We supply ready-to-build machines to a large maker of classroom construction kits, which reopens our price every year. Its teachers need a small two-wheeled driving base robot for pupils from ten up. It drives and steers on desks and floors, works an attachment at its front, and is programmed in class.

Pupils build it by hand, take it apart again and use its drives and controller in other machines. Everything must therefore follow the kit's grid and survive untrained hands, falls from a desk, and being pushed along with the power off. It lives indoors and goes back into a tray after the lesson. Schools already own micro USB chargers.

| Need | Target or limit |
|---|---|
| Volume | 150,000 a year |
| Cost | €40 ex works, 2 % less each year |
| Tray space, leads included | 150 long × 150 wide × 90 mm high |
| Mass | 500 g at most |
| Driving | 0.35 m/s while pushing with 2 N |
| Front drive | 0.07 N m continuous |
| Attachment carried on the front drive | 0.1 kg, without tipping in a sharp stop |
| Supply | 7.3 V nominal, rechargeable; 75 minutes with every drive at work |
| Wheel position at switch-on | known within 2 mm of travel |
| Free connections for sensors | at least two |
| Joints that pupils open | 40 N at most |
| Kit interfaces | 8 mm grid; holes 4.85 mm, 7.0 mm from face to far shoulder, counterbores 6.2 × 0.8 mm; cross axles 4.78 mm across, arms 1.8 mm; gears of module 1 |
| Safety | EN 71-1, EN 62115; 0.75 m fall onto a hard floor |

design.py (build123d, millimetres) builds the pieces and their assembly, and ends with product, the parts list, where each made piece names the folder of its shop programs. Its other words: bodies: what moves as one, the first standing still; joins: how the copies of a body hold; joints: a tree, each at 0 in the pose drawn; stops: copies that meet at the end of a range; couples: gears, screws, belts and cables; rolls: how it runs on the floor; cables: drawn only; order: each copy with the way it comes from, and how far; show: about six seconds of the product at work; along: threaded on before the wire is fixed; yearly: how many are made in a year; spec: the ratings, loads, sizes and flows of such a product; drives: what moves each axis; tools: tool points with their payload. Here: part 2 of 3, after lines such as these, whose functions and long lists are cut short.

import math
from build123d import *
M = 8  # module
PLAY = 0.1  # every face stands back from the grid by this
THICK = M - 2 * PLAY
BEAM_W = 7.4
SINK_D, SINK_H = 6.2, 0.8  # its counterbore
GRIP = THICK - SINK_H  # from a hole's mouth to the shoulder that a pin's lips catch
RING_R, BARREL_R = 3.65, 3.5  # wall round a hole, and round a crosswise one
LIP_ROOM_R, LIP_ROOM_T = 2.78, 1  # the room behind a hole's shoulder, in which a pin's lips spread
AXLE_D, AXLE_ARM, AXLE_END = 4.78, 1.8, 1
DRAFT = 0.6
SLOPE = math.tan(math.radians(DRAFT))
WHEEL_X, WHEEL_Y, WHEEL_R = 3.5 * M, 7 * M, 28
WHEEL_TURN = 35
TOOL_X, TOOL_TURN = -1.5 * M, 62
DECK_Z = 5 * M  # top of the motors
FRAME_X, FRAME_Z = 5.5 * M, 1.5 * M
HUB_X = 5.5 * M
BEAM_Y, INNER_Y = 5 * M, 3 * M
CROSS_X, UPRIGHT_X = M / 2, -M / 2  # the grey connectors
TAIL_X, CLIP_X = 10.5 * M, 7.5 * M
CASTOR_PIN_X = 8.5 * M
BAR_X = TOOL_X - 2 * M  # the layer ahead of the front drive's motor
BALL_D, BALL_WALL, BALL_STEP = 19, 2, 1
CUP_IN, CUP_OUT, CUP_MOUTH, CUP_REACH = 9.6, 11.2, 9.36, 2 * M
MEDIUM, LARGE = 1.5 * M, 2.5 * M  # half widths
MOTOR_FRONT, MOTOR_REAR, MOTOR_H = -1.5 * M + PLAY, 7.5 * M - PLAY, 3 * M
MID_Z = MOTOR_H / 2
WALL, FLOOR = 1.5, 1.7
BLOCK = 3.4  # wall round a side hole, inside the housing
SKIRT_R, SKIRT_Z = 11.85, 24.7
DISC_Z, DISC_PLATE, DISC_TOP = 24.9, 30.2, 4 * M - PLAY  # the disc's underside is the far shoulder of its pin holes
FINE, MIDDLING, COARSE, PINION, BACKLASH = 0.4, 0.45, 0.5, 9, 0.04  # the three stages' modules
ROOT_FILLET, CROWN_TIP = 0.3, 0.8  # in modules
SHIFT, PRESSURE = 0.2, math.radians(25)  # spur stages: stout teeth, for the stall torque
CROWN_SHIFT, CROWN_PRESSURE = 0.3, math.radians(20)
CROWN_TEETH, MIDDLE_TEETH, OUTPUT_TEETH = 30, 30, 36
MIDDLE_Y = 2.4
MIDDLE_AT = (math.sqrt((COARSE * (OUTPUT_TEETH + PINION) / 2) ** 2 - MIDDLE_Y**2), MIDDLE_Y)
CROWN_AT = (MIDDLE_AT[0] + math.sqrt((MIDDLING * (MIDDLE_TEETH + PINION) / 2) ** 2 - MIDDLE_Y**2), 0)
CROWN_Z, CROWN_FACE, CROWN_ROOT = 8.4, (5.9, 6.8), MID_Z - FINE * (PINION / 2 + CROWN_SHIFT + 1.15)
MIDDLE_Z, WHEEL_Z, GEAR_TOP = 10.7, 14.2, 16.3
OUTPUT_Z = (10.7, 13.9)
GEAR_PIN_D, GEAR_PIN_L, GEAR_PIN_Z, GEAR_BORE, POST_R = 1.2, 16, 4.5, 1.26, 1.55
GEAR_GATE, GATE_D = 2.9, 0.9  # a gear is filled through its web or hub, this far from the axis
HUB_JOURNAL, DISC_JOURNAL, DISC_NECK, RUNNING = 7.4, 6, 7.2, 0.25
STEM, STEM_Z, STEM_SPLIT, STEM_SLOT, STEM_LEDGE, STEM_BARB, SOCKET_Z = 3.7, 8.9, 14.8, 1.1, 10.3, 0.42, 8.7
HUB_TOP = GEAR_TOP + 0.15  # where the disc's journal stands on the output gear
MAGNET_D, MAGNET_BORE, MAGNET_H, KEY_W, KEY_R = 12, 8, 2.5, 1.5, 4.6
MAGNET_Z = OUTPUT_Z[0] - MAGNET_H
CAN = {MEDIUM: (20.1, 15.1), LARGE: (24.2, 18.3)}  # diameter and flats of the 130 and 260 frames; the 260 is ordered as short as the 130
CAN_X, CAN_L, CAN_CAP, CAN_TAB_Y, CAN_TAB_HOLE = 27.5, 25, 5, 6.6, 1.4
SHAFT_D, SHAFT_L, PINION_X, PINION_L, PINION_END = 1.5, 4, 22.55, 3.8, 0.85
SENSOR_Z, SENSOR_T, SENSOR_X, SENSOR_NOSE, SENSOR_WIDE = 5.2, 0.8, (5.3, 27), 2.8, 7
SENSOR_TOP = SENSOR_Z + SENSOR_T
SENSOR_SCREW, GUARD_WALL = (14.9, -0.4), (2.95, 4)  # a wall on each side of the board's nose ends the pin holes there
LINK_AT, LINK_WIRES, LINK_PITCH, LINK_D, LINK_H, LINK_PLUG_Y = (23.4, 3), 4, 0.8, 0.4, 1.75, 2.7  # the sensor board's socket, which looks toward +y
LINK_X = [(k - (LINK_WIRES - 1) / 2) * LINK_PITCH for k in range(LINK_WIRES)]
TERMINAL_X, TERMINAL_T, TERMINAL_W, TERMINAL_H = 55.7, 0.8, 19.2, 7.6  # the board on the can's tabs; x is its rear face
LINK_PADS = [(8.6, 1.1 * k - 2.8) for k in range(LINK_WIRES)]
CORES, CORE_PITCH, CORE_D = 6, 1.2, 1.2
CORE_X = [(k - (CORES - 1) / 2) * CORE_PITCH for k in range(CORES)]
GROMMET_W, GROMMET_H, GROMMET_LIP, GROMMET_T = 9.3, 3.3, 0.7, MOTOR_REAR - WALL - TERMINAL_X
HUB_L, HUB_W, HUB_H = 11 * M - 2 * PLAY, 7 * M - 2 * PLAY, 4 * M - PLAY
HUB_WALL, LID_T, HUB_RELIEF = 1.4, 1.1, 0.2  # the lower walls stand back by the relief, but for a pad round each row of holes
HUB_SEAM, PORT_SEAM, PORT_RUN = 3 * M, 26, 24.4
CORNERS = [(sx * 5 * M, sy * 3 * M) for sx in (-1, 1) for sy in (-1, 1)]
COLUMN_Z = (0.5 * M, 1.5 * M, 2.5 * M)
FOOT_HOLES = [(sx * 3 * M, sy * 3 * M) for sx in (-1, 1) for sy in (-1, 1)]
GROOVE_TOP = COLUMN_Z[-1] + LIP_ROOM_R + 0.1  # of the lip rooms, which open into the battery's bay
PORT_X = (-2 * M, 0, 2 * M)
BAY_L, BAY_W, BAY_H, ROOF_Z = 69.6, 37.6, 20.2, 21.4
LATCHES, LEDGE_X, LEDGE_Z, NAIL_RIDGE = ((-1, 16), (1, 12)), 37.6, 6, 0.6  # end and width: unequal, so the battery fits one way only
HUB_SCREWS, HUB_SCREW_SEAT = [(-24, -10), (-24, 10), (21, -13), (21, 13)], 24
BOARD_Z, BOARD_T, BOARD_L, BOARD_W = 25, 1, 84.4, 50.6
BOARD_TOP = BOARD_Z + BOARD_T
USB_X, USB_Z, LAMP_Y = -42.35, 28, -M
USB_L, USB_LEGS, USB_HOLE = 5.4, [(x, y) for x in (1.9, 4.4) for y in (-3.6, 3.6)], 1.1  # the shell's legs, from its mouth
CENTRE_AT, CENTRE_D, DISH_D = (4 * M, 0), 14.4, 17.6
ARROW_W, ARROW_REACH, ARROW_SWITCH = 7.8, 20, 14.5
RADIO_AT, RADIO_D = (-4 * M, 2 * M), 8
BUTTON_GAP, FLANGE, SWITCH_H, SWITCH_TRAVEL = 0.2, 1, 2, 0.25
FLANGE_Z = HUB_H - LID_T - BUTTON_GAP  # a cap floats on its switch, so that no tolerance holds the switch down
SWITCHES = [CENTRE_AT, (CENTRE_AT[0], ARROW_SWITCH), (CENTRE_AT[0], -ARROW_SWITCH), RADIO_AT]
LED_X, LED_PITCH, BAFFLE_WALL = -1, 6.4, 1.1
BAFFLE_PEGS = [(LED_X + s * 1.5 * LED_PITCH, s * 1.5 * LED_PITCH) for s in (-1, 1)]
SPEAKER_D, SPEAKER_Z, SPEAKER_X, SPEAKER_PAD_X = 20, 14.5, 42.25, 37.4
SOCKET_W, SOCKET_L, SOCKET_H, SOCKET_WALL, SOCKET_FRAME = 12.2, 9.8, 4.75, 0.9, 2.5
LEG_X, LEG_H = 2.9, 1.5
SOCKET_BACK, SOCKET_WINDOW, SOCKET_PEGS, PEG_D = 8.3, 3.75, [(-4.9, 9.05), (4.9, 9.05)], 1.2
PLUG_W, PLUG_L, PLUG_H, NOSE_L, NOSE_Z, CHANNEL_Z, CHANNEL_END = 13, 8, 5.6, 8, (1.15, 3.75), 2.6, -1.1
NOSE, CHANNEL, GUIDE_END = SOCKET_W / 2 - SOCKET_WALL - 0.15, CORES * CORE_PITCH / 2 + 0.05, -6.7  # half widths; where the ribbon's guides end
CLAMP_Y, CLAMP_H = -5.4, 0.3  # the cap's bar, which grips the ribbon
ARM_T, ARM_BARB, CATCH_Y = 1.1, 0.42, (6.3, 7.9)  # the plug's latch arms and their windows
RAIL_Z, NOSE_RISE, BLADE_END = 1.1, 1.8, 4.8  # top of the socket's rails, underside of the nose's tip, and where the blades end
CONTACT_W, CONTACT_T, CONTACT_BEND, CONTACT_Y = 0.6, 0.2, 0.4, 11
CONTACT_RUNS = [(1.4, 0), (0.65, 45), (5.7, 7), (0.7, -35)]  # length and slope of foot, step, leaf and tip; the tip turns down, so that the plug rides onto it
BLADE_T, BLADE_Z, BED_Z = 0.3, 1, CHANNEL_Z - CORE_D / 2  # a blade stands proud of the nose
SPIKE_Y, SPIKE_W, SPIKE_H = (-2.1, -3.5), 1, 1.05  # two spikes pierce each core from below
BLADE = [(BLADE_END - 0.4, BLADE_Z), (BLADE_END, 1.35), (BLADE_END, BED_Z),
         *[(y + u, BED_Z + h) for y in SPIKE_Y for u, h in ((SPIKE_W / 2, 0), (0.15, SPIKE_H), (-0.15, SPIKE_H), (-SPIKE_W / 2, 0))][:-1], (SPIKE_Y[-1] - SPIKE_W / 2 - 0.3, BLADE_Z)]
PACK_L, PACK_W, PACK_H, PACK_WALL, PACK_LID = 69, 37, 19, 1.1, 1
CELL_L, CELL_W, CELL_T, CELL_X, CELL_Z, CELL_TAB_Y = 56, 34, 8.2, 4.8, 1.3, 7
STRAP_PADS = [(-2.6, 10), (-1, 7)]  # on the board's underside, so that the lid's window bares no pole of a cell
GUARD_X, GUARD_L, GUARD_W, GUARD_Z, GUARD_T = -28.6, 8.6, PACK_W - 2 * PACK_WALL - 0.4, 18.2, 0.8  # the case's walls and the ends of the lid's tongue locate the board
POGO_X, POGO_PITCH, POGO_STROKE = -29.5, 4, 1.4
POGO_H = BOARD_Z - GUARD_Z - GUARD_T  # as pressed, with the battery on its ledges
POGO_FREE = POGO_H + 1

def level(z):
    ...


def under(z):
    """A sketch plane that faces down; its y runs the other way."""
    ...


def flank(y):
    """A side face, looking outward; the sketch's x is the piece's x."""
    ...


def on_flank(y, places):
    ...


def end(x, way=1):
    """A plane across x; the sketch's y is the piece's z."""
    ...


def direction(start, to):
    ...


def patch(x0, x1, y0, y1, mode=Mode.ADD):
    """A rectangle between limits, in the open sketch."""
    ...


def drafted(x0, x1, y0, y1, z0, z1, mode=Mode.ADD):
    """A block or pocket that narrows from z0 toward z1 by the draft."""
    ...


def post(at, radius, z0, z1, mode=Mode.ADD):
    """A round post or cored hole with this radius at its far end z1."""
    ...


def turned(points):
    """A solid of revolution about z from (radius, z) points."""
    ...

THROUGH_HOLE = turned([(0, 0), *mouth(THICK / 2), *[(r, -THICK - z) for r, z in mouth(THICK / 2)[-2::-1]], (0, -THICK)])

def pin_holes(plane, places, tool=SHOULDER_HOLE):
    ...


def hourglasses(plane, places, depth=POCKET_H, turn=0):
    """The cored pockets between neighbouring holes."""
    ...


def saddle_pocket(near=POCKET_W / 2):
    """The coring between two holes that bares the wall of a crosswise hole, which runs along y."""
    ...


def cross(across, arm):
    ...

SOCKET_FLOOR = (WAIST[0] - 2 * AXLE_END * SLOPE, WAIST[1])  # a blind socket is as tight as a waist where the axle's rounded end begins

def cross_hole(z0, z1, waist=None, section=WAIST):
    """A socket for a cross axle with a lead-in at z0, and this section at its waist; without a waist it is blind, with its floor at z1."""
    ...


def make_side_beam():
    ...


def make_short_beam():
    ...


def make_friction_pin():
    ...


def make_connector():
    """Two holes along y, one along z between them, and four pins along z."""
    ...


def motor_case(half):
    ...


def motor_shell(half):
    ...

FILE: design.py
def make_large_case():
    return motor_case(LARGE)


def make_large_shell():
    return motor_shell(LARGE)


def make_grommet():
    """About the inside of the shell's rear wall; the ribbon is glued into it, and its flange takes the pull."""
    with BuildPart() as grommet:
        with BuildSketch():
            RectangleRounded(GROMMET_W, GROMMET_H, 1.03)
        extrude(amount=WALL)
        chamfer(grommet.faces().sort_by(Axis.Z)[-1].edges(), 0.2)
        with BuildSketch():
            RectangleRounded(GROMMET_W + 2 * GROMMET_LIP, GROMMET_H + 2 * GROMMET_LIP, 1)
        extrude(amount=-GROMMET_T)
        with BuildSketch():
            SlotOverall(CORES * CORE_PITCH + 0.15, CORE_D + 0.15)
        extrude(amount=GROMMET_T, both=True, mode=Mode.SUBTRACT)
    return grommet.part


def involute(angle):
    return math.tan(angle) - angle


def tip_radius(module, count, shift):
    return module * (count / 2 + shift + (0.9 if count == PINION else 1))


def half_tooth(module, count, shift, pressure, radius):
    """Half the angle that a tooth takes up at this radius."""
    pitch = module * count / 2
    thickness = module * (math.pi / 2 + 2 * shift * math.tan(pressure)) - BACKLASH
    return thickness / 2 / pitch + involute(pressure) - involute(math.acos(min(1, pitch * math.cos(pressure) / radius)))


def teeth(module, count, shift, pressure=PRESSURE):
    """An involute gear's outline with rounded roots, and a tooth on +x."""
    pitch, bend = module * count / 2, ROOT_FILLET * module
    root, tip = pitch - module * (1.25 - shift), tip_radius(module, count, shift)
    start = max(root + bend, pitch * math.cos(pressure))
    point = lambda r, k, side, out=0: Vector(r, 0).rotate(Axis.Z, 360 * k / count + side * math.degrees(half_tooth(module, count, shift, pressure, max(r, start)) + out / r))
    with BuildSketch() as outline:
        with BuildLine():
            for k in range(count):
                for side in (-1, 1):
                    ThreePointArc(*[point(r, k, side) for r in (start, (start + tip) / 2, tip)])
                    if start > root + bend:
                        Line(point(root + bend, k, side), point(start, k, side))
                    RadiusArc(point(root + bend, k, side), point(root, k, side, bend), side * 1.1 * bend)
                Line(point(tip, k, -1), point(tip, k, 1))
                Line(point(root, k, 1, bend), point(root, k + 1, -1, bend))
        make_face()
    return outline.sketch


def make_motor_pinion():
    with BuildPart() as pinion:
        extrude(teeth(FINE, PINION, CROWN_SHIFT, CROWN_PRESSURE), PINION_L)
        bore = SHAFT_D / 2 - 0.04
        add(turned([(0, PINION_END), (bore, PINION_END), (bore, PINION_L - 0.2), (bore + 0.15, PINION_L), (0, PINION_L)]), mode=Mode.SUBTRACT)
    return pinion.part


def crown_section(radius):
    """A crown tooth where it crosses this radius: the rack that the motor's pinion would cut there."""
    rolling = radius * PINION / CROWN_TEETH
    lean = math.tan(math.acos(FINE * PINION / 2 * math.cos(CROWN_PRESSURE) / rolling))
    width = 2 * rolling * (math.pi / PINION - half_tooth(FINE, PINION, CROWN_SHIFT, CROWN_PRESSURE, rolling)) - 2.5 * BACKLASH
    root, tip = MID_Z - CROWN_ROOT, FINE * (PINION / 2 + CROWN_SHIFT - CROWN_TIP)
    side = lambda depth: min(max(width / 2 + (depth - rolling) * lean, 0.04), math.pi * radius / CROWN_TEETH - 0.06)
    with BuildSketch(end(radius)) as section:
        Polygon(*[(s * side(depth), MID_Z - depth) for s, depth in ((-1, root), (1, root), (1, tip), (-1, tip))], align=None)
    return section.sketch


def make_crown_wheel():
    with BuildPart() as tooth:
        loft([crown_section(r) for r in (CROWN_FACE[0], sum(CROWN_FACE) / 2, CROWN_FACE[1] - 0.05)], ruled=True)
    with BuildPart() as wheel:
        with BuildSketch(level(CROWN_Z)):
            Circle(CROWN_FACE[1])
        extrude(amount=CROWN_ROOT - CROWN_Z)
        with PolarLocations(0, CROWN_TEETH):
            add(tooth.part)
        post((0, 0), tip_radius(MIDDLING, PINION, SHIFT) + 0.05, CROWN_ROOT, WHEEL_Z - 0.3)  # a hub that backs the pinion's teeth
        extrude(level(WHEEL_Z - 0.3) * teeth(MIDDLING, PINION, SHIFT), GEAR_TOP - WHEEL_Z + 0.3)
        Hole(GEAR_BORE / 2, depth=MOTOR_H)
    return wheel.part


def make_middle_gear():
    with BuildPart() as gear:
        extrude(level(MIDDLE_Z) * teeth(COARSE, PINION, SHIFT), WHEEL_Z - MIDDLE_Z)
        extrude(level(WHEEL_Z) * teeth(MIDDLING, MIDDLE_TEETH, -SHIFT), GEAR_TOP - WHEEL_Z)
        Hole(GEAR_BORE / 2, depth=MOTOR_H)
    return gear.part


def stem(less=0):
    """The square that carries the torque from the output gear to the disc."""
    half = STEM / 2 - less + (HUB_TOP - SOCKET_Z) * SLOPE
    with BuildPart() as square:
        drafted(-half, half, -half, half, HUB_TOP, SOCKET_Z)
    return square.part


def make_output_gear():
    with BuildPart() as gear:
        extrude(level(OUTPUT_Z[0]) * teeth(COARSE, OUTPUT_TEETH, -SHIFT), OUTPUT_Z[1] - OUTPUT_Z[0])
        add(turned([(4.2, OUTPUT_Z[1]), (4.3, OUTPUT_Z[1] - 1.4), (6.7, OUTPUT_Z[1] - 1.4), (6.8, OUTPUT_Z[1])]), mode=Mode.SUBTRACT)
        post((0, 0), HUB_JOURNAL / 2 - 0.04, MAGNET_Z, 0.2)
        add(turned([(0, MAGNET_Z), (MAGNET_BORE / 2 - 0.2, MAGNET_Z), (MAGNET_BORE / 2 + 0.015, MAGNET_Z + 0.4), (MAGNET_BORE / 2 + 0.015, OUTPUT_Z[0]), (0, OUTPUT_Z[0])]))
        drafted(MAGNET_BORE / 2 - 0.5, KEY_R, -KEY_W / 2, KEY_W / 2, OUTPUT_Z[0], MAGNET_Z + 0.5)  # keys the magnet, which the cover's boss keeps on its seat
        post((0, 0), 3.9, OUTPUT_Z[1], HUB_TOP)
        add(cross_hole(0.2, SOCKET_Z), mode=Mode.SUBTRACT)
        with BuildSketch(level(SOCKET_Z)):  # two arms of the cross go on, to the ledges that the disc's barbs catch
            add(cross(*SOCKET_FLOOR))
            Rectangle(M, SOCKET_FLOOR[1], mode=Mode.INTERSECT)
        extrude(amount=STEM_LEDGE - SOCKET_Z, mode=Mode.SUBTRACT)
        add(stem(less=0.02), mode=Mode.SUBTRACT)
        drafted(GEAR_GATE - GATE_D / 2 - 0.1, M, -GATE_D, GATE_D, HUB_TOP, HUB_TOP - 0.12, Mode.SUBTRACT)  # keeps the gate's scar off the thrust face
    return gear.part


def make_output_disc():
    places = [(M, 0), (0, M), (-M, 0), (0, -M)]
    with BuildPart() as disc:
        post((0, 0), SKIRT_R - 0.05, DISC_Z, DISC_PLATE)
        with BuildSketch(level(DISC_PLATE)):
            SlotCenterToCenter(2 * M, BEAM_W - 0.1)
            SlotCenterToCenter(2 * M, BEAM_W - 0.1, rotation=90)
        extrude(amount=DISC_TOP - DISC_PLATE)
        with BuildSketch(level(DISC_Z)):  # cored between the holes
            with PolarLocations(7.7, 4, 45):
                Circle(2.3)
        extrude(amount=DISC_PLATE - 1.3 - DISC_Z, taper=1, mode=Mode.SUBTRACT)
        post((0, 0), DISC_NECK / 2, DISC_Z, MOTOR_H - FLOOR + 0.3)
        post((0, 0), DISC_JOURNAL / 2, MOTOR_H - FLOOR + 0.3, HUB_TOP)
        add(stem())
        split(bisect_by=level(STEM_Z), keep=Keep.TOP)
        with BuildSketch(Plane.XZ):  # barbs that hold the disc in when a wheel is pulled off
            catch, barb = STEM_LEDGE - 0.12, STEM / 2 + STEM_BARB
            Polygon((0.1 - STEM / 2, STEM_Z), (STEM / 2 - 0.1, STEM_Z), (barb, catch - 0.5), (barb, catch), (-barb, catch), (-barb, catch - 0.5), align=None)
        extrude(amount=AXLE_ARM / 2 - 0.15, both=True)
        drafted(-STEM_SLOT / 2, STEM_SLOT / 2, -STEM, STEM, STEM_Z, STEM_SPLIT, Mode.SUBTRACT)
        pin_holes(level(DISC_TOP), places)
        hourglasses(level(DISC_TOP), [(-M / 2, 0), (M / 2, 0)], 1.5)
        hourglasses(level(DISC_TOP), [(0, -M / 2), (0, M / 2)], 1.5, turn=90)
        add(cross_hole(DISC_TOP, MOTOR_H), mode=Mode.SUBTRACT)
        post((0, 0), 0.85, STEM_Z, MOTOR_H - 1, Mode.SUBTRACT)
    return disc.part


def make_sensor_board():
    web = MIDDLE_AT[0] + 1.9
    with BuildPart() as board:
        with BuildSketch() as outline:
            patch(*SENSOR_X, -SENSOR_NOSE, SENSOR_NOSE)
            patch(M + BLOCK + 0.3, SENSOR_X[1], -4.5, 0)
            patch(web, SENSOR_X[1], 0, SENSOR_WIDE)
            patch(CROWN_AT[0] - 1, SENSOR_X[1], -SENSOR_WIDE, 0)
            patch(MIDDLE_AT[0] - 1.9, web, MIDDLE_Y - POST_R - 0.15, SENSOR_WIDE, Mode.SUBTRACT)
            fillet(outline.vertices(), 0.6)
            with Locations(CROWN_AT):
                Circle(POST_R + 0.15, mode=Mode.SUBTRACT)
            with Locations(SENSOR_SCREW):
                Circle(0.95, mode=Mode.SUBTRACT)
        extrude(amount=SENSOR_T)
    return board.part


def link_plug_body(y0, y1, grow=0):
    with BuildPart() as body:
        with BuildSketch(level(0.3 - grow)):
            patch(-2 - grow, 2 + grow, y0, y1)
        extrude(amount=LINK_H - 0.6 + 2 * grow)
    return body.part


def make_sensor_socket():
    """JST SUR, four ways, side entry; it stands on z = 0 and looks toward +y."""
    with BuildPart() as socket:
        with BuildSketch():
            patch(-2.7, 2.7, -1.1, 1.3)
            patch(-1.85, 1.85, -1.4, 0)
        extrude(amount=LINK_H)
        add(link_plug_body(-0.7, 1.3, -0.01), mode=Mode.SUBTRACT)
    return socket.part


def make_sensor_plug():
    """In the socket's coordinates."""
    with BuildPart() as plug:
        add(link_plug_body(-0.7, LINK_PLUG_Y))
        add(link_plug_body(1.35, LINK_PLUG_Y, 0.25))
    return plug.part


def make_terminal_board():
    """It stands behind the can, on its two tabs; +z looks toward the can."""
    with BuildPart() as board:
        with BuildSketch():
            RectangleRounded(TERMINAL_W, TERMINAL_H, 0.6)
            with GridLocations(2 * CAN_TAB_Y, 1, 2, 1):
                Circle(CAN_TAB_HOLE / 2, mode=Mode.SUBTRACT)
        extrude(amount=TERMINAL_T)
    return board.part


def can(half):
    """A flat-sided brushed motor; its front lies on z = 0 and its shaft points to +z."""
    d, flats = CAN[half]
    with BuildPart() as motor:
        for z, less, length in ((0, 0, CAN_L - CAN_CAP), (CAN_CAP - CAN_L, 1, CAN_CAP)):
            with BuildSketch(level(z)):
                Circle((d - less) / 2)
                Rectangle(flats - less, d + 1, mode=Mode.INTERSECT)
            extrude(amount=-length)
        fillet(motor.faces().sort_by(Axis.Z)[-1].edges(), 0.9)
        with Locations((0, 0, 0), (0, 0, -CAN_L)):
            Cylinder(3.05, 2)  # bearings
        Cylinder(SHAFT_D / 2 + 0.02, 12, mode=Mode.SUBTRACT)
        with Locations((0, -CAN_TAB_Y, -CAN_L), (0, CAN_TAB_Y, -CAN_L)):  # terminals, with shoulders for a board
            shoulder = TERMINAL_X - TERMINAL_T - CAN_X - CAN_L
            Box(2, 0.4, 2 * shoulder)
            Box(1.2, 0.4, 2 * (shoulder + TERMINAL_T + 0.8))
    return motor.part


def make_medium_can():
    return can(MEDIUM)


def make_large_can():
    return can(LARGE)


def make_rotor_shaft():
    return turned([(0, -5.9), (SHAFT_D / 2, -5.9), (SHAFT_D / 2, SHAFT_L - 0.2), (SHAFT_D / 2 - 0.2, SHAFT_L), (0, SHAFT_L)])


def make_gear_pin():
    r = GEAR_PIN_D / 2
    return turned([(0, 0), (r - 0.12, 0), (r, 0.12), (r, GEAR_PIN_L - 0.12), (r - 0.12, GEAR_PIN_L), (0, GEAR_PIN_L)])


def make_magnet():
    with BuildPart() as ring:
        with BuildSketch():
            Circle(MAGNET_D / 2)
            Circle(MAGNET_BORE / 2, mode=Mode.SUBTRACT)
            patch(0, KEY_R + 0.1, -KEY_W / 2, KEY_W / 2, Mode.SUBTRACT)
        extrude(amount=MAGNET_H)
    return ring.part


def tapping_screw(d, length):
    head, high = 0.95 * d, 0.82 * d
    with BuildPart() as screw:
        add(turned([(0, -length), (0.09 * d, -length), (d / 2, 0.8 * d - length), (d / 2, 0), (head, 0), (head, 0.48 * d), (0.64 * d, high), (0, high)]))
        with BuildSketch(level(high)):
            Rectangle(0.9 * d, d / 4)
            Rectangle(d / 4, 0.9 * d)
        extrude(amount=-0.45 * d, mode=Mode.SUBTRACT)
    return screw.part


def make_motor_screw():
    return tapping_screw(2.2, 9.5)


def make_board_screw():
    return tapping_screw(1.7, 4)


def make_hub_screw():
    return tapping_screw(2.2, 6.5)


# ================================================================ hub
def hub_blank(lower):
    """The hub's outside, below or above the seam, which rises along the ports."""
    with BuildPart() as blank:
        with BuildSketch(level(PLAY)):
            less = HUB_RELIEF if lower else 0
            RectangleRounded(HUB_L - 2 * less, HUB_W - 2 * less, THICK / 2 - less)
        extrude(amount=HUB_H - PLAY)
        fillet(blank.faces().sort_by(Axis.Z)[-1].edges(), 0.6)
        with BuildSketch(Plane.XZ):
            patch(-HUB_L, HUB_L, 0, HUB_SEAM)
            step = PORT_SEAM - HUB_SEAM
            Polygon((-PORT_RUN - step, HUB_SEAM), (PORT_RUN + step, HUB_SEAM), (PORT_RUN, PORT_SEAM), (-PORT_RUN, PORT_SEAM), align=None)
        extrude(amount=HUB_W, both=True, mode=Mode.INTERSECT if lower else Mode.SUBTRACT)
    return blank.part


def grille(grow=0):
    """The openings in front of the speaker."""
    with BuildSketch() as slots:
        with Locations((0, SPEAKER_Z)):
            for r in (5.6, 3.5):
                Circle(r + grow)
                Circle(r - 1.1 - grow, mode=Mode.SUBTRACT)
            for turn in (-45, 45):
                Rectangle(1.1 - 2 * grow, SPEAKER_D, rotation=turn, mode=Mode.SUBTRACT)
            Circle(1.3 + grow)
    return slots.sketch


def hole_pads(face, rows):
    """The raised pad round each row of holes, from its first hole to its last."""
    with BuildSketch(face) as pads:
        for first, last in rows:
            SlotCenterPoint((Vector(first) + Vector(last)) / 2, last, BEAM_W)
    extrude(pads.sketch, -HUB_RELIEF - 0.1, dir=face.z_dir)


def lip_groove(at, out, top):
    """Behind a column of holes whose mouths lie at this place on the underside's edge; it opens into the battery's bay."""
    lean = (top - PLAY) * SLOPE
    corners = [Vector(at) - Vector(out) * depth + Vector(out).rotate(Axis.Z, 90) * side * (LIP_ROOM_R + lean) for depth, side in ((GRIP - lean, 1), (GRIP + 3, -1))]
    drafted(*(corner.X for corner in corners), *(corner.Y for corner in corners), PLAY, top, Mode.SUBTRACT)


def make_hub_body():
    inner_x, inner_y, deck = HUB_L / 2 - HUB_WALL, HUB_W / 2 - HUB_WALL, HUB_SEAM - 0.4
    bay_x, bay_y, column = BAY_L / 2 + 1.2, BAY_W / 2 + 1.2, M / 2 - 0.3
    low, high, sill = COLUMN_Z[0], COLUMN_Z[-1], SPEAKER_Z - SPEAKER_D / 2
    with BuildPart() as body:
        add(hub_blank(True))
        for s in (-1, 1):
            hole_pads(end(s * HUB_L / 2, s), [((u, low), (u, high)) for u in (-2 * M, 2 * M)])
            hole_pads(flank(s * HUB_W / 2), [on_flank(s, [(t * 4 * M, low), to]) for t in (-1, 1) for to in ((t * 4 * M, high), (t * 2 * M, low))])
        with BuildSketch(level(PORT_SEAM)):
            RectangleRounded(2 * inner_x, 2 * inner_y, THICK / 2 - HUB_WALL)
        extrude(amount=deck - PORT_SEAM, mode=Mode.SUBTRACT)
        drafted(1 - bay_x, bay_x - 1, 1 - bay_y, bay_y - 1, deck, ROOF_Z, Mode.SUBTRACT)
        for s, latch in LATCHES:  # coring between the outer wall and the battery's bay
            drafted(column - 4 * M, 4 * M - column, s * (bay_y + 0.8), s * (inner_y - 0.8), deck, M + 1.1, Mode.SUBTRACT)
            drafted(column - 2 * M, 2 * M - column, s * (bay_y + 1), s * (inner_y - 1), M + 1.1, FLOOR + 0.4, Mode.SUBTRACT)
            drafted(s * bay_x, s * inner_x, column - 2 * M, 2 * M - column, deck, FLOOR, Mode.SUBTRACT)
            drafted(s * (bay_x - 0.5), s * (LEDGE_X + 1.2), -latch / 2 - 1.7, latch / 2 + 1.7, FLOOR, LEDGE_Z)
            drafted(s * LEDGE_X, s * (inner_x + 0.5), -latch / 2 - 1.5, latch / 2 + 1.5, FLOOR, sill)
            drafted(s * (LEDGE_X - 1), s * (LEDGE_X + 3.4), -latch / 2 - 0.5, latch / 2 + 0.5, PLAY, 2.6, Mode.SUBTRACT)  # for a finger nail
            drafted(s * (BAY_L / 2 - 1), s * LEDGE_X, -latch / 2 - 0.5, latch / 2 + 0.5, PLAY, BAY_H, Mode.SUBTRACT)
            drafted(SPEAKER_X - 2.6, SPEAKER_X - 1.4, s * 8.4, s * (2 * M - column + 0.5), FLOOR, SPEAKER_Z + 4)  # the speaker's slot
            drafted(SPEAKER_X - 2, inner_x + 0.5, s * (SPEAKER_D / 2 + 0.05), s * (2 * M - column + 0.5), FLOOR, SPEAKER_Z + 4)
        drafted(-inner_x - 0.5, USB_X + 2.3, -0.9, 0.9, sill, deck)  # props the board under the USB socket
        drafted(USB_X + 0.7, USB_X + 2, -0.6, 0.6, deck, BOARD_Z)
        for x, y in CORNERS:
            sx, sy = math.copysign(1, x), math.copysign(1, y)
            with BuildSketch(level(deck)) as corner:
                patch(sx * (4 * M + column), sx * inner_x, sy * (2 * M + column), sy * inner_y)
                fillet(corner.vertices(), 2.4)
            extrude(amount=M + 1.1 - deck, taper=DRAFT, mode=Mode.SUBTRACT)
            with BuildSketch(level(PLAY + GRIP)):  # the slits in which the lips of the pins underneath spread
                patch(x - sx * 3.1, x * 1.2, y - sy * 3.1, y * 1.2)
                patch(sx * 3 * M - LIP_ROOM_R, sx * 3 * M + LIP_ROOM_R, y - sy * LIP_ROOM_R, y * 1.2)
            extrude(amount=LIP_ROOM_T, mode=Mode.SUBTRACT)
            with BuildSketch(level(ROOF_Z)):  # roofs the grooves
                patch(sx * (4 * M - column - 0.1), sx * (4 * M + column), sy * (BAY_W / 2 - 1.7), sy * (3 * M - 2.2))
                patch(sx * (BAY_L / 2 - 1.7), sx * (5 * M - 2.2), sy * (2 * M - column - 0.1), sy * (2 * M + column))
            extrude(amount=GROOVE_TOP + 1 - ROOF_Z)
            lip_groove((sx * HUB_L / 2, sy * 2 * M), (sx, 0), GROOVE_TOP)
            lip_groove((sx * 4 * M, sy * HUB_W / 2), (0, sy), GROOVE_TOP)
            lip_groove((sx * 2 * M, sy * HUB_W / 2), (0, sy), GROOVE_TOP - high + low)
        drafted(-BAY_L / 2, BAY_L / 2, -BAY_W / 2, BAY_W / 2, PLAY, BAY_H, Mode.SUBTRACT)
        drafted(POGO_X - 2.4, POGO_X + 2.4, -6.6, 6.6, ROOF_Z, BAY_H, Mode.SUBTRACT)
        pin_holes(under(PLAY), CORNERS + FOOT_HOLES)
        for s in (-1, 1):
            face, y = end(s * HUB_L / 2, s), s * HUB_W / 2
            pin_holes(face, [(u, z) for u in (-2 * M, 2 * M) for z in COLUMN_Z])
            hourglasses(face, [(u, z) for u in (-2 * M, 2 * M) for z in (M, 2 * M)], 4.5, turn=90)
            pin_holes(flank(y), on_flank(y, [(x, z) for x in (-4 * M, 4 * M) for z in COLUMN_Z] + [(x, low) for x in (-2 * M, 2 * M)]))
            hourglasses(flank(y), on_flank(y, [(x, z) for x in (-4 * M, 4 * M) for z in (M, 2 * M)]), 4.5, turn=90)
            with Locations(flank(y)), Locations(*on_flank(y, [(-3 * M, low), (3 * M, low)])):
                add(saddle_pocket(near=2.05), rotation=(0, 0, 90 - 90 * s), mode=Mode.SUBTRACT)
            with BuildSketch(level(PORT_SEAM)):  # notches for the sockets' legs
                for x in PORT_X:
                    for side in (-1, 1):
                        patch(x + side * (LEG_X - 0.05), x + side * (SOCKET_W / 2 + 0.05), s * (inner_y - 1), s * HUB_W)
            extrude(amount=-LEG_H - 0.05, mode=Mode.SUBTRACT)
        for at in HUB_SCREWS:
            post(at, 3.3, ROOF_Z, BOARD_Z)
            post(at, 2.25, BAY_H, HUB_SCREW_SEAT, Mode.SUBTRACT)
            post(at, 1.2, HUB_SCREW_SEAT, BOARD_Z, Mode.SUBTRACT)
        for at in SWITCHES:  # props under the board
            post(at, 1.1, ROOF_Z, BOARD_Z)
        extrude(end(HUB_L / 2) * grille(), -HUB_WALL - 0.3, mode=Mode.SUBTRACT)
    return body.part


def usb_outline(grow):
    with BuildSketch() as outline:
        w, h = 3.45 + grow, 0.95 + grow
        Polygon((-w, h), (-w, -h + 0.9), (0.9 - w, -h), (w - 0.9, -h), (w, -h + 0.9), (w, h), align=None)
        fillet(outline.vertices(), 0.3 + grow / 2)
    return outline.sketch


def dish():
    """The hollow round the centre button, about its axis."""
    return turned([(0, HUB_H - 0.45), (CENTRE_D / 2, HUB_H - 0.45), (DISH_D / 2, HUB_H), (0, HUB_H)])


def make_hub_top():
    ceiling = HUB_H - LID_T
    with BuildPart() as top:
        add(hub_blank(False))
        with BuildSketch(level(HUB_SEAM)):
            Rectangle(HUB_L - 2 * HUB_WALL, HUB_W - 2 * HUB_WALL)
            for x, y in CORNERS:
                patch(x - math.copysign(RING_R, x), x * 1.2, y - math.copysign(RING_R, y), y * 1.2, Mode.SUBTRACT)
        extrude(amount=ceiling - HUB_SEAM, taper=DRAFT, mode=Mode.SUBTRACT)
        pin_holes(level(HUB_H), CORNERS, THROUGH_HOLE)
        with BuildSketch(level(HUB_SEAM)):
            for x, y in CORNERS:
                patch(x - math.copysign(2.6, x), x * 1.2, y - math.copysign(2.6, y), y * 1.2)
        extrude(amount=0.7, mode=Mode.SUBTRACT)
        with BuildSketch(level(HUB_SEAM)):
            with Locations(*CORNERS):
                Circle(SINK_D / 2 + 0.03)
        extrude(amount=PLAY, mode=Mode.SUBTRACT)
        for x in PORT_X:
            drafted(x - SOCKET_W / 2 - 0.1, x + SOCKET_W / 2 + 0.1, -HUB_W, HUB_W, PORT_SEAM, ceiling, Mode.SUBTRACT)
        for at in HUB_SCREWS:
            post(at, 2.2, ceiling, BOARD_TOP)
            post(at, 0.87, BOARD_TOP, ceiling + 0.2, Mode.SUBTRACT)
        with BuildSketch(level(HUB_H)):
            with Locations(CENTRE_AT):
                Circle(CENTRE_D / 2 + BUTTON_GAP)
                SlotOverall(2 * (ARROW_REACH + BUTTON_GAP), ARROW_W + 2 * BUTTON_GAP, rotation=90)
            with Locations(RADIO_AT):
                Circle(RADIO_D / 2 + BUTTON_GAP)
        extrude(amount=-LID_T, mode=Mode.SUBTRACT)
        with Locations(CENTRE_AT):
            add(dish(), mode=Mode.SUBTRACT)
        with BuildSketch(end(-HUB_L / 2, -1)):
            with Locations((0, USB_Z)):  # for a micro USB B plug
                add(usb_outline(0.25))
            with Locations((-LAMP_Y, USB_Z)):
                Circle(0.9)
        extrude(amount=-HUB_WALL - 0.2, mode=Mode.SUBTRACT)
        loft([end(depth - HUB_L / 2, -1) * Pos(0, USB_Z) * usb_outline(grow) for depth, grow in ((0, 0.75), (0.7, 0.25))], mode=Mode.SUBTRACT)
        with BuildSketch(end(HUB_WALL - HUB_L / 2 - 0.3)):  # cheeks and ribs that take a knock on the plug off the socket's legs
            for s in (-1, 1):
                patch(s * 3.8, s * 4.9, USB_Z - 0.5, ceiling)
                patch(s * 1.2, s * 2.3, USB_Z + 1.3, ceiling)
        extrude(amount=USB_L)
    return top.part


def button_stem(at=(0, 0)):
    post(at, 1.1, HUB_H - LID_T, BOARD_TOP + SWITCH_H)


def make_centre_button():
    ceiling, r = HUB_H - LID_T, CENTRE_D / 2
    with BuildPart() as button:
        with BuildSketch(Plane.XZ):
            with BuildLine():
                Polyline((r, HUB_H - 0.5), (r, FLANGE_Z - FLANGE), (r - 1.2, FLANGE_Z - FLANGE), (r - 1.3, ceiling - 0.3), (0, ceiling - 0.3), (0, HUB_H))
                RadiusArc((0, HUB_H), (r, HUB_H - 0.5), r * r + 0.25)
            make_face()
        revolve()
        with BuildSketch(level(FLANGE_Z)):
            Circle(r + FLANGE)
            Circle(r - 0.5, mode=Mode.SUBTRACT)
            Rectangle(4 * r, M, mode=Mode.INTERSECT)
        extrude(amount=-FLANGE)
        button_stem()
    return button.part


def make_arrow_button():
    """The left or right button, along +y from the centre button's axis."""
    with BuildPart() as button:
        for z, height, grow in ((FLANGE_Z, HUB_H - FLANGE_Z, 0), (FLANGE_Z - FLANGE, FLANGE, FLANGE)):
            with BuildSketch(level(z)):
                SlotOverall(2 * (ARROW_REACH + grow), ARROW_W + 2 * grow, rotation=90)
                Circle(CENTRE_D / 2 + 2 * BUTTON_GAP, mode=Mode.SUBTRACT)
                patch(-M, M, -3 * M, 0, Mode.SUBTRACT)
            extrude(amount=height)
        add(dish(), mode=Mode.SUBTRACT)
        button_stem((0, ARROW_SWITCH))
    return button.part


def make_radio_button():
    r = RADIO_D / 2
    with BuildPart() as button:
        add(turned([(0, FLANGE_Z - FLANGE), (r + FLANGE, FLANGE_Z - FLANGE), (r + FLANGE, FLANGE_Z), (r, FLANGE_Z), (r, HUB_H - 0.3), (r - 0.5, HUB_H), (0, HUB_H)]))
        button_stem()
    return button.part


def make_light_baffle():
    side, cell, height = 5 * LED_PITCH + BAFFLE_WALL, LED_PITCH - BAFFLE_WALL, HUB_H - LID_T - BOARD_TOP - 0.05
    with BuildPart() as well:
        drafted(-cell / 2 - 0.05, cell / 2 + 0.05, -cell / 2 - 0.05, cell / 2 + 0.05, height, 0)
    with BuildPart() as baffle:
        drafted(-side / 2, side / 2, -side / 2, side / 2, 0, height)
        with GridLocations(LED_PITCH, LED_PITCH, 5, 5):
            add(well.part, mode=Mode.SUBTRACT)
        for x, y in BAFFLE_PEGS:
            post((x - LED_X, y), 0.7, 0, -BOARD_T)
    return baffle.part


def make_main_board():
    with BuildPart() as board:
        with BuildSketch() as outline:
            Rectangle(BOARD_L, BOARD_W)
            for x, y in CORNERS:
                patch(x - math.copysign(4.2, x), x * 1.2, y - math.copysign(4.2, y), y * 1.2, Mode.SUBTRACT)
            fillet(outline.vertices(), 1)
            with Locations(*HUB_SCREWS):
                Circle(1.25, mode=Mode.SUBTRACT)
            with Locations(*BAFFLE_PEGS):
                Circle(0.8, mode=Mode.SUBTRACT)
            with Locations(*[(x + u, s * (HUB_W / 2 - y)) for x in PORT_X for s in (-1, 1) for u, y in SOCKET_PEGS]):
                Circle(PEG_D / 2 + 0.05, mode=Mode.SUBTRACT)
            with Locations((USB_X, 0)), Locations(*USB_LEGS):
                Circle(USB_HOLE / 2, mode=Mode.SUBTRACT)
        extrude(amount=BOARD_T)
    return board.part

def make_port_socket():
    """Its mouth lies on y = 0 and it stands on the board at z = 0; its rear wall is moulded round the six contacts."""
    half, way = SOCKET_W / 2, SOCKET_W / 2 - SOCKET_WALL
    with BuildPart() as socket:
        with BuildSketch(Plane.XZ) as front:
            patch(-half, half, -LEG_H, SOCKET_H)
            patch(-LEG_X, LEG_X, -LEG_H, 0, Mode.SUBTRACT)
            fillet(front.vertices().filter_by(lambda v: abs(v.Y) > 0.1), 0.5)
        extrude(amount=-SOCKET_FRAME)
        drafted(-half, half, SOCKET_FRAME - 0.5, SOCKET_L, 0, SOCKET_H)
        drafted(-half - 1, half + 1, HUB_WALL + 0.15, SOCKET_FRAME + 0.1, 0, 3)  # ears behind the hub's wall
        with BuildSketch(Plane.XZ):
            patch(-way, way, SOCKET_WALL, SOCKET_H - SOCKET_WALL + 0.05)
        extrude(amount=-SOCKET_BACK, taper=DRAFT, mode=Mode.SUBTRACT)
        with BuildSketch(Plane.XZ):  # key ways
            for s in (-1, 1):
                patch(s * (LEG_X + SOCKET_WALL), s * way, SOCKET_WALL - LEG_H, SOCKET_WALL + 0.1)
        extrude(amount=SOCKET_WALL - SOCKET_FRAME, mode=Mode.SUBTRACT)
        with BuildSketch():  # open below and above the contacts, where the mould's steel holds them
            patch(0.1 - way, way - 0.1, SOCKET_FRAME + 0.1, SOCKET_BACK)
        extrude(amount=SOCKET_WALL + 0.1, mode=Mode.SUBTRACT)
        for s in (-1, 1):  # rails under the plug's arms, so that a tilted plug does not crush the leaves
            with BuildSketch(Plane.YZ.offset(s * SOCKET_WINDOW)):
                Polygon((SOCKET_FRAME - 0.5, 0), (CATCH_Y[0], 0), (CATCH_Y[0], RAIL_Z), (SOCKET_FRAME - 0.5, SOCKET_WALL), align=None)
            extrude(amount=s * (way - SOCKET_WINDOW))
        with BuildSketch(level(SOCKET_H)):
            patch(-SOCKET_WINDOW, SOCKET_WINDOW, SOCKET_FRAME + 0.1, SOCKET_BACK)
            for x in CORE_X:  # a groove in the rear wall over each contact
                patch(x - CONTACT_W / 2, x + CONTACT_W / 2, SOCKET_BACK, SOCKET_BACK + 0.4)
        extrude(amount=-2.9, mode=Mode.SUBTRACT)
        with BuildSketch():  # windows for the plug's barbs
            patch(-M, M, *CATCH_Y)
        extrude(amount=2.9, mode=Mode.SUBTRACT)
        for at in SOCKET_PEGS:
            post(at, PEG_D / 2 - 0.02, 0, 0.1 - BOARD_T)
        with Locations(*[(x, CONTACT_Y, 0) for x in CORE_X]):
            add(make_port_contact(), mode=Mode.SUBTRACT)
    return socket.part


def contact_line():
    """The corners of a contact's lower face as (y, z), from the heel of its solder foot."""
    corners = [Vector(0, 0)]
    for length, slope in CONTACT_RUNS:
        corners.append(corners[-1] + Vector(-length, 0).rotate(Axis.Z, -slope))
    return corners


def make_port_contact():
    """A leaf along -y, drawn free: a plug's blade presses its crest down by 0.3."""
    t, radius, lower, slopes = CONTACT_T, CONTACT_BEND, contact_line(), [slope for _, slope in CONTACT_RUNS]
    turns = list(zip([slopes[0], *slopes], [*slopes, slopes[-1]]))
    upper = [corner + Vector(0, t / math.cos(math.radians(after - before) / 2)).rotate(Axis.Z, -(before + after) / 2) for corner, (before, after) in zip(lower, turns)]
    with BuildPart() as leaf:
        with BuildSketch(Plane.YZ) as side:
            Polygon(*upper, *lower[::-1], align=None)
            for below, above, (before, after) in list(zip(lower, upper, turns))[1:-1]:
                for corner, outer in ((below, after > before), (above, after < before)):
                    fillet(side.vertices().sort_by_distance(corner)[0], radius + t * outer)
        extrude(amount=CONTACT_W / 2, both=True)
    return leaf.part


def make_plug_blade():
    with BuildPart() as blade:
        with BuildSketch(Plane.YZ) as blank:
            Polygon(*BLADE, align=None)
            fillet(blank.vertices(), BLADE_T / 2)
        extrude(amount=BLADE_T / 2, both=True)
    return blade.part


def plug_cheeks(z0, z1):
    for s in (-1, 1):
        with BuildSketch(level(z0)) as cheek:
            with Locations((s * (PLUG_W / 2 - 1.1), -PLUG_L / 2)):
                RectangleRounded(2.2, PLUG_L, 0.6)
        extrude(cheek.sketch, z1 - z0, taper=1)


def make_plug():
    """In the socket's coordinates, moulded round its blades; the ribbon lies in its bed, between two guides."""
    half, low, key_end = PLUG_W / 2, 0.1 - LEG_H, SOCKET_FRAME - SOCKET_WALL - 0.1
    with BuildPart() as plug:
        for z in (low, CHANNEL_Z):
            plug_cheeks(NOSE_Z[0], z)
        for z in (0, CHANNEL_Z):
            drafted(1 - half, half - 1, 0.5 - PLUG_L, -0.05, NOSE_Z[0], z)
        with BuildSketch(level(low)):  # grooves for the fingers
            with GridLocations(PLUG_W + 0.6, 1.8, 2, 3):
                with Locations((0, -PLUG_L / 2)):
                    Circle(0.6)
        extrude(amount=NOSE_Z[0] - low, mode=Mode.SUBTRACT)
        with BuildSketch(level(NOSE_Z[0])) as plan:
            patch(-NOSE, NOSE, GUIDE_END, NOSE_L)
            chamfer(plan.vertices().group_by(Axis.Y)[-1], 0.25)
            for s in (-1, 1):  # slots that free the latch arms
                patch(s * (NOSE - ARM_T), s * (CORE_X[-1] + BLADE_T / 2), key_end, NOSE_L, Mode.SUBTRACT)
        extrude(amount=NOSE_Z[1] - NOSE_Z[0])
        with BuildSketch(Plane.YZ):  # beyond the blades the nose rises clear of the leaves' roots
            Polygon((BLADE_END, NOSE_Z[0]), (NOSE_L, NOSE_Z[0]), (NOSE_L, NOSE_RISE), align=None)
        extrude(amount=SOCKET_WINDOW, both=True, mode=Mode.SUBTRACT)
        for s in (-1, 1):
            with BuildSketch(level(NOSE_Z[0])):  # barbs, ramped both ways
                Polygon(*[(s * (NOSE + out), CATCH_Y[0] + y) for out, y in ((0, 0.05), (ARM_BARB, 0.45), (ARM_BARB, 0.65), (0, 1.45))], align=None)
            extrude(amount=1.5)
            with BuildSketch(level(NOSE_Z[0])):  # keys
                patch(s * (LEG_X + SOCKET_WALL + 0.1), s * NOSE, -0.5, key_end)
            extrude(amount=SOCKET_WALL - LEG_H + 0.1 - NOSE_Z[0])
        with BuildSketch(Plane.XZ.offset(PLUG_L)):  # the bed, with a ridge between each two cores
            patch(-CHANNEL, CHANNEL, BED_Z, PLUG_H)
            with Locations(*[(x + CORE_PITCH / 2, BED_Z) for x in CORE_X[:-1]]):
                Polygon((-0.3, 0), (0.3, 0), (0.05, 0.25), (-0.05, 0.25), align=None, mode=Mode.SUBTRACT)
        extrude(amount=-PLUG_L - CHANNEL_END, mode=Mode.SUBTRACT)
        with Locations(*[(x, 0, 0) for x in CORE_X]):
            add(make_plug_blade(), mode=Mode.SUBTRACT)
    return plug.part


def make_plug_cap():
    """It presses the ribbon down onto the spikes, and is welded on with its bar sunk into the insulation."""
    half, roof, rear = PLUG_W / 2, CHANNEL_Z + CORE_D / 2, 0.5 - PLUG_L
    with BuildPart() as cap:
        plug_cheeks(CHANNEL_Z, PLUG_H)
        drafted(1 - half, half - 1, rear, -0.05, CHANNEL_Z, PLUG_H - 0.7)
        drafted(-2.7, 2.7, -6, -2.2, PLUG_H, PLUG_H - 1.2, Mode.SUBTRACT)
        with BuildSketch(level(CHANNEL_Z)):  # it fits over the guides
            patch(-NOSE - 0.05, NOSE + 0.05, GUIDE_END - 0.05, 1)
            patch(0.05 - CHANNEL, CHANNEL - 0.05, -PLUG_L, CHANNEL_END - 0.05, Mode.SUBTRACT)
        extrude(amount=NOSE_Z[1] + 0.05 - CHANNEL_Z, mode=Mode.SUBTRACT)
        with BuildSketch(Plane.YZ):  # the channel, with the bar and a flared mouth
            Polygon((0, CHANNEL_Z), (0, roof), (CLAMP_Y + 0.7, roof), (CLAMP_Y + 0.2, roof - CLAMP_H), (CLAMP_Y - 0.2, roof - CLAMP_H), (CLAMP_Y - 0.7, roof),
                    (GUIDE_END, roof), (-PLUG_L, roof + 0.7), (-PLUG_L, CHANNEL_Z), align=None)
        extrude(amount=CHANNEL, both=True, mode=Mode.SUBTRACT)
    return cap.part


def make_battery_case():
    x, y, arm = PACK_L / 2, PACK_W / 2, LEDGE_X - 0.25
    ridge = arm - 0.1 + NAIL_RIDGE
    with BuildPart() as case:
        with BuildSketch(level(PACK_H)):
            RectangleRounded(PACK_L, PACK_W, 1.2)
        extrude(amount=PLAY - PACK_H, taper=DRAFT)
        drafted(PACK_WALL - x, x - PACK_WALL, PACK_WALL - y, y - PACK_WALL, PACK_H, CELL_Z, Mode.SUBTRACT)
        for s, latch in LATCHES:
            drafted(0.5 - x, CELL_X - CELL_L / 2 - 0.5, s * 12.4, s * 13.8, PLAY + 1, GUARD_Z)  # ribs under the protection board
            with BuildSketch(Plane.XZ):  # latch arms, each with a ridge for a finger nail
                Polygon(*[(s * u, z) for u, z in ((x - 0.5, PACK_H), (x - 0.5, PACK_H - 1.5), (arm - 1.4, PACK_H - 1.5), (arm - 1.2, 0.3), (ridge, 0.3), (ridge, 1.1), (arm - 0.1, 1.1),
                                                  (arm, LEDGE_Z), (arm + 0.9, LEDGE_Z), (arm + 0.9, LEDGE_Z + 0.9), (arm, LEDGE_Z + 3.3), (arm - 0.2, PACK_H))], align=None)
            extrude(amount=latch / 2, both=True)
    return case.part


def make_battery_lid():
    x, y = PACK_L / 2 - PACK_WALL - 0.05, PACK_W / 2 - PACK_WALL - 0.05
    with BuildPart() as lid:
        with BuildSketch(level(PACK_H)):
            RectangleRounded(PACK_L, PACK_W, 1.2)
            with Locations((POGO_X, 0)):
                RectangleRounded(4, 12.6, 0.6, mode=Mode.SUBTRACT)
        extrude(amount=PACK_LID)
        with BuildSketch(level(PACK_H)):  # the tongue that locates it for welding
            patch(GUARD_X + GUARD_L / 2 + 0.2, x, -y, y)
            patch(-x, x - 1, 1 - y, y - 1, Mode.SUBTRACT)
        extrude(amount=-0.5)
    return lid.part


def make_protection_board():
    with BuildPart() as board:
        with BuildSketch():
            RectangleRounded(GUARD_L, GUARD_W, 0.8)
        extrude(amount=GUARD_T)
    return board.part


def make_cell():
    with BuildPart() as cell:
        Box(CELL_L, CELL_W, CELL_T, align=(Align.CENTER, Align.CENTER, Align.MIN))
        fillet(cell.edges().filter_by(Axis.X), 1.5)
        with GridLocations(1, 2 * CELL_TAB_Y, 1, 2), Locations((-CELL_L / 2, 0, CELL_T / 2)):
            Box(5, 4, 0.2)  # tabs
    return cell.part


def make_battery_connector():
    with BuildPart() as connector:
        Box(3.6, 3 * POGO_PITCH, 3.6, align=(Align.CENTER, Align.CENTER, Align.MAX))
        with GridLocations(1, POGO_PITCH, 1, 3):
            for radius, height in ((0.95, POGO_FREE - POGO_STROKE), (0.6, POGO_H)):  # barrel and plunger
                Cylinder(radius, height, align=(Align.CENTER, Align.CENTER, Align.MAX))
    return connector.part


def make_usb_socket():
    """Micro USB B on a stand-off base, with four legs through the board; its mouth lies on x = 0 and looks toward -x."""
    height = USB_Z - BOARD_TOP
    with BuildPart() as socket:
        with BuildSketch(end(0)), Locations((0, height)):
            add(usb_outline(0.3))
        extrude(amount=USB_L)
        with Locations(*[(x, y, height) for x, y in USB_LEGS]):
            Box(0.8, 0.3, height + BOARD_T + 0.4, align=(Align.CENTER, Align.CENTER, Align.MAX))
        with Locations((3.3, 0, 0)):
            Box(4.2, 5.6, height - 1, align=(Align.CENTER, Align.CENTER, Align.MIN))
        with BuildSketch(end(0)), Locations((0, height)):
            add(usb_outline(0))
            with Locations((0, 0.3)):
                Rectangle(5, 0.6, mode=Mode.SUBTRACT)
        extrude(amount=3.6, mode=Mode.SUBTRACT)
    return socket.part


def make_switch_body():
    with BuildPart() as body:
        Box(5.2, 5.2, SWITCH_H - 0.6, align=(Align.CENTER, Align.CENTER, Align.MIN))
        with GridLocations(5.6, 3.7, 2, 2):
            Box(0.8, 0.5, 0.2, align=(Align.CENTER, Align.CENTER, Align.MIN))
        with Locations((0, 0, 0.5)):
            Cylinder(1.15, SWITCH_H, align=(Align.CENTER, Align.CENTER, Align.MIN), mode=Mode.SUBTRACT)
    return body.part


def make_switch_plunger():
    return turned([(0, 0.5 + SWITCH_TRAVEL), (1.1, 0.5 + SWITCH_TRAVEL), (1.1, SWITCH_H), (0, SWITCH_H)])


def make_speaker():
    r = SPEAKER_D / 2
    return turned([(0, -4), (5, -4), (5, -2.5), (7.3, -2.5), (8, -1.2), (r, -1.2), (r, 0), (8.4, 0), (3.5, -1.2), (0, -0.7)])


# ================================================================ places
def put(x, y, z, turn=(0, 0, 0)):
    return Location((x, y, z), turn)


def spin(angle):
    return Location((0, 0, 0), (0, 0, angle))


SIDES = (-1, 1)  # left, right
HUB = put(HUB_X, 0, DECK_Z)
MOTORS = [put(WHEEL_X, s * LARGE, WHEEL_R, (-90 * s, 0, 0)) for s in SIDES] + [put(TOOL_X, 0, DECK_Z, (180, 0, 0))]
OUTPUT_TURNS = [WHEEL_TURN, -WHEEL_TURN, -TOOL_TURN]
OUTPUTS = [motor * spin(turn) for motor, turn in zip(MOTORS, OUTPUT_TURNS)]
PORTS = [HUB * put(x, s * HUB_W / 2, BOARD_TOP, (0, 0, 90 + 90 * s)) for s in SIDES for x in PORT_X]  # A, C, E, B, D, F
PLUGGED = [PORTS[1], PORTS[4], PORTS[2]]  # left wheel, right wheel, tool
CASTOR = put(CASTOR_PIN_X + CUP_REACH, 0, BALL_D / 2)


def meshing(turn, count, start, to):
    """The angle of a pinion at to that meshes with a wheel at start."""
    line = direction(start, to)
    return line + 180 + 180 / PINION - (turn - line) * count / PINION


MIDDLE_TURNS = [meshing(turn, OUTPUT_TEETH, (0, 0), MIDDLE_AT) for turn in OUTPUT_TURNS]
CROWN_TURNS = [meshing(turn, MIDDLE_TEETH, MIDDLE_AT, CROWN_AT) for turn in MIDDLE_TURNS]
ROTOR_TURNS = [(180 + turn * CROWN_TEETH) / PINION for turn in CROWN_TURNS]
CANS = [motor * put(CAN_X, 0, MID_Z, (0, -90, 0)) for motor in MOTORS]
TERMINALS = [motor * put(TERMINAL_X, 0, MID_Z, (0, -90, 90)) for motor in MOTORS]

# Each friction pin: its place, the two pieces that it joins, and the way it is pushed in from
UP, DOWN = (0, 0, 1), (0, 0, -1)
PINS = []
for n, s in enumerate(SIDES, 1):
    out, across = (0, s, 0), (90, 0, 0)
    PINS += [(put(WHEEL_X, s * LARGE, WHEEL_R + z, across), "Large shell-1", f"Medium cover-{n}", out) for z in (-M, M)]
    PINS += [(put(UPRIGHT_X, s * LARGE, WHEEL_R + z, across), half, f"Connector-{n}", out) for z, half in ((-M, "Large case-1"), (M, "Large cover-1"))]
    PINS += [(put(WHEEL_X + x, s * y, FRAME_Z + M / 2), "Frame-1", f"Medium {half}-{n}", UP) for x, y, half in ((-M, BEAM_Y, "case"), (M, BEAM_Y, "case"), (-M, INNER_Y, "cover"))]
    PINS += [(put(x, s * BEAM_Y, DECK_Z), f"Medium {half}-{n}", f"Side beam-{n}", UP) for x, half in ((WHEEL_X - M, "case"), (TAIL_X, "shell"))]
    PINS += [(put(TAIL_X, s * INNER_Y, DECK_Z), f"Medium shell-{n}", "Hub body-1", UP)]
    PINS += [(OUTPUTS[n - 1] * put(0, y, 4 * M, (0, 0, 90)), f"Output disc-{n}", f"Wheel centre-{n}", out) for y in (-M, M)]
PINS += [(put(BAR_X + M / 2, s * 2 * M, WHEEL_R, (0, 90, 0)), "Large case-1", "Front bar-1", (-1, 0, 0)) for s in SIDES]

# Supply and signals
#   7.3 V, 2100 mAh, 3.5 A peak: two cells -> four straps -> protection board -> spring pins -> main board, whose power switch the centre button closes; the same button stops the bridges
#   5 V, 0.5 A: micro USB socket -> charger on the main board -> battery; it also closes the power switch, for the charge lamp
#   3.3 V, 0.3 A: regulator on the main board -> processor, radio, memory, motion sensor, LEDs, amplifier, and core 4 of every port
#   every bridge limits its current to 1.1 A and reports a fault to the processor
#   left wheel, 0.25 A rated, 0.85 A stalled: bridge of port C -> cores 1 and 2 of its ribbon -> terminal board, with a PTC that holds 0.35 A and trips at 0.7 -> the can's tabs
#   right wheel: the same from port D; tool, 0.43 A rated, 1.1 A stalled: the same from port E, with a PTC that holds 0.5 A and trips at 1
#   each angle sensor: cores 3 (return), 4 (3.3 V), 5 (from the hub) and 6 (to the hub) -> terminal board -> four wires and their plug -> sensor board
#   speaker: two wires from the amplifier
# Each station of a ribbon: its middle, its heading, and the way its cores lie side by side
PLUG_Y, PLUG_Z, GAP_Y = HUB_W / 2 + PLUG_L, DECK_Z + BOARD_TOP + CHANNEL_Z, 4 * M
SLACK = [((96, GAP_Y, 29.5), (1, 0, 0.4), (0, 0.7, 0.7)), ((100, GAP_Y, 38), (0, 0, 1), (0, 1, 0)), ((90, GAP_Y, 46.5), (-1, 0, 0), (0, 1, 0)),
         ((CLIP_X, GAP_Y, 45.5), (-1, 0, 0), (0, 1, 0))]
LEFT_LOOP = [((72.5, 37, 56.5), (0.55, 0.6, 0.55), (0, 0.75, -0.65)), ((68.5, 46.5, 63), (-0.8, 0.45, 0.45), (0, 0.2, -1)), ((55, 48, 69.5), (-1, -0.05, 0.35), (0, 0.1, -1)),
             ((45.5, 43, 71), (-0.45, -1, -0.2), (0.7, 0, -0.7))]
RIGHT_LOOP = [((74, 35, 57), (0.7, 0.35, 0.65), (0, 1, -0.3)), ((79, 42, 66), (-0.1, 0.6, 0.8), (0, 0.8, -0.6)), ((68, 48, 72), (-1, 0.15, 0.15), (0, 0.4, -1)), ((54, 48, 72.5), (-1, -0.15, 0), (0, 0.2, -1)),
              ((45.5, 43, 71), (-0.45, -1, -0.25), (0.7, 0, -0.7))]
STOWED = [((x, y, z), (dx, 0, dz), (0, 1, 0))  # the tool lead's slack, inside the frame and left of the castor's stem
          for x, y, z, dx, dz in ((52, 0, 24, 0, -1), (52, 0, 19.4, 0, -1), (48, 0, 15.4, -1, 0), (28.6, 0, 15.4, -1, 0), (25, 0, 11.8, 0, -1), (28.6, 0, 8.2, 1, 0),
                                  (57, -5, 8.2, 1, 0), (61, -5, 12.2, 0, 1), (61, -7, 30, 0, 1), (66, -7, 35, 1, 0))]
TOOL_LOOP = [((90, -9.5, 35.5), (1, -0.1, 0.1), (0, 1, 0)), ((101, -12, 46), (0.1, -0.3, 1), (0, 1, 0.3)), ((98, -20, 59), (-0.4, -1, 0.6), (0, 0.5, 1)),
             ((85, -33, 68), (-0.7, -0.6, 0.45), (0, 0.3, 1)), ((73, -41.5, 73), (-1, -0.45, 0.1), (-0.2, 0.4, 1)), ((63, -43.5, 71.5), (-0.7, 0.65, -0.3), (-0.6, -0.3, 0.7))]


def folded(x):
    """The slack's fold between hub and side beam, as far forward as x, and its way back through the clip."""
    path = [((x + 4.5, 45), (-1, 0.1)), ((x, 49.5), (0, 1)), ((x + 4.5, 53.6), (1, 0)), ((x + 18, 50.6), (1, -0.15)), ((42, 49.2), (1, 0.05)), ((CLIP_X - 4, 51.6), (1, 0.1)), ((CLIP_X + 4, 52.4), (1, 0.1))]
    return [((u, GAP_Y, z), (du, 0, dz), (0, 1, 0)) for (u, z), (du, dz) in path]


def sided(stations, side):
    return [[(x, side * y, z) for x, y, z in station] for station in stations]


def heading(place, way):
    return (place * Location(way)).position - place.position


def placed(place, stations):
    return [[(place * Location(point)).position, *(heading(place, way) for way in ways)] for point, *ways in stations]


def ribbon(motor, hand, middle, port_x, side, turn):
    """Six cores from a motor's terminal board to the spikes of its plug's blades, about 250 long."""
    inside = [((x, 0, MID_Z), (1, 0, 0), (0, hand, 0)) for x in (TERMINAL_X, MOTOR_REAR)]
    plugged = [((HUB_X + port_x, side * y, PLUG_Z), (0, -side, 0), (turn, 0, 0)) for y in (PLUG_Y, PLUG_Y - PLUG_L - SPIKE_Y[0])]
    stations = []
    for point, way, across in placed(motor, inside) + middle + plugged:
        way = Vector(way).normalized()
        stations.append((Vector(point), way, (Vector(across) - way * Vector(across).dot(way)).normalized()))
    return [{"d": CORE_D, "finish": "white plastic", "through": [["chassis", list(point + across * offset), list(way)] for point, way, across in stations]} for offset in CORE_X]


def wire(place, d, colour, stations):
    return {"d": d, "finish": f"{colour} plastic", "through": [["chassis", list(point), list(way)] for point, way in placed(place, stations)]}


def link(motor, half):
    """Four wires from the terminal board, along the can's flank and down past the crown wheel, to the sensor board's plug."""
    can_r, (x, y), plug_z = CAN[half][0] / 2, LINK_AT, SENSOR_TOP + LINK_H / 2
    wires = []
    for u, (pad_y, pad_z), colour in zip(LINK_X, LINK_PADS, ("black", "red", "yellow", "blue")):
        if half == MEDIUM:
            side, high = can_r - 0.25, 16.8 - u
            rear = [((CAN_X + CAN_L - 0.5, side, 14.4 - u), (1, 0, -0.15)), ((CAN_X + CAN_L - CAN_CAP - 1, side, high), (1, 0, 0))]
        else:
            side, high = can_r + 1.3, 14.5 - u
            rear = [((CAN_X + CAN_L - 0.3, can_r - 0.1, high), (1, -0.45, 0)), ((CAN_X + CAN_L - CAN_CAP, side, high), (1, 0, 0))]
        stations = [((TERMINAL_X - TERMINAL_T, pad_y, MID_Z - pad_z), (-1, 0.6 if half == MEDIUM else 1.6, 0.3)), *[(point, -Vector(way)) for point, way in rear],
                    ((x + 3.4, side, high), (-1, 0, 0)), ((x + u, side, high - 3.4 + u), (0, 0, -1)), ((x + u, side - 3, plug_z), (0, -1, 0)), ((x + u, y + LINK_PLUG_Y, plug_z), (0, -1, 0))]
        wires.append(wire(motor, LINK_D, colour, stations))
    return wires


CABLES = ribbon(MOTORS[0], 1, sided(SLACK + folded(0.5) + LEFT_LOOP, -1), PORT_X[1], -1, 1) + ribbon(MOTORS[1], -1, sided(SLACK + folded(10) + RIGHT_LOOP, 1), PORT_X[1], 1, 1) + ribbon(MOTORS[2], -1, STOWED + TOOL_LOOP, PORT_X[2], -1, -1)
SPEAKER_SLACK = [(7.3, 14, 0, -1), (7.3, 9, 0, -1), (9.4, 6.9, 1, 0), (11.5, 9, 0, 1), (11.5, 17, 0, 1), (8, 21.3, -1, 0.4)]  # lets the open hub be soldered
CABLES += [core for motor, half in zip(MOTORS, (MEDIUM, MEDIUM, LARGE)) for core in link(motor, half)]
for s, colour in zip(SIDES, ("black", "red")):
    CABLES.append(wire(HUB, 0.6, colour, [((SPEAKER_X - 2.5, s * 5, SPEAKER_Z + 4), (-1, s * 0.6, -0.3)), *[((38.2, s * y, z), (0, s * dy, dz)) for y, z, dy, dz in SPEAKER_SLACK],
                                          ((SPEAKER_PAD_X, s * 5, BOARD_Z), (0, 0, 1))]))
    for k, (x, y) in enumerate(STRAP_PADS):
        CABLES.append(wire(HUB, 1.1, colour, [((CELL_X - CELL_L / 2 - 2.5, s * CELL_TAB_Y, CELL_Z + (k + 0.5) * CELL_T), (-1, 0, 0)), ((GUARD_X + x, s * y, GUARD_Z), (0, 0, 1))]))

if __name__ == "__main__":
    friction_pin, short_beam, connector, side_beam = make_friction_pin(), make_short_beam(), make_connector(), make_side_beam()
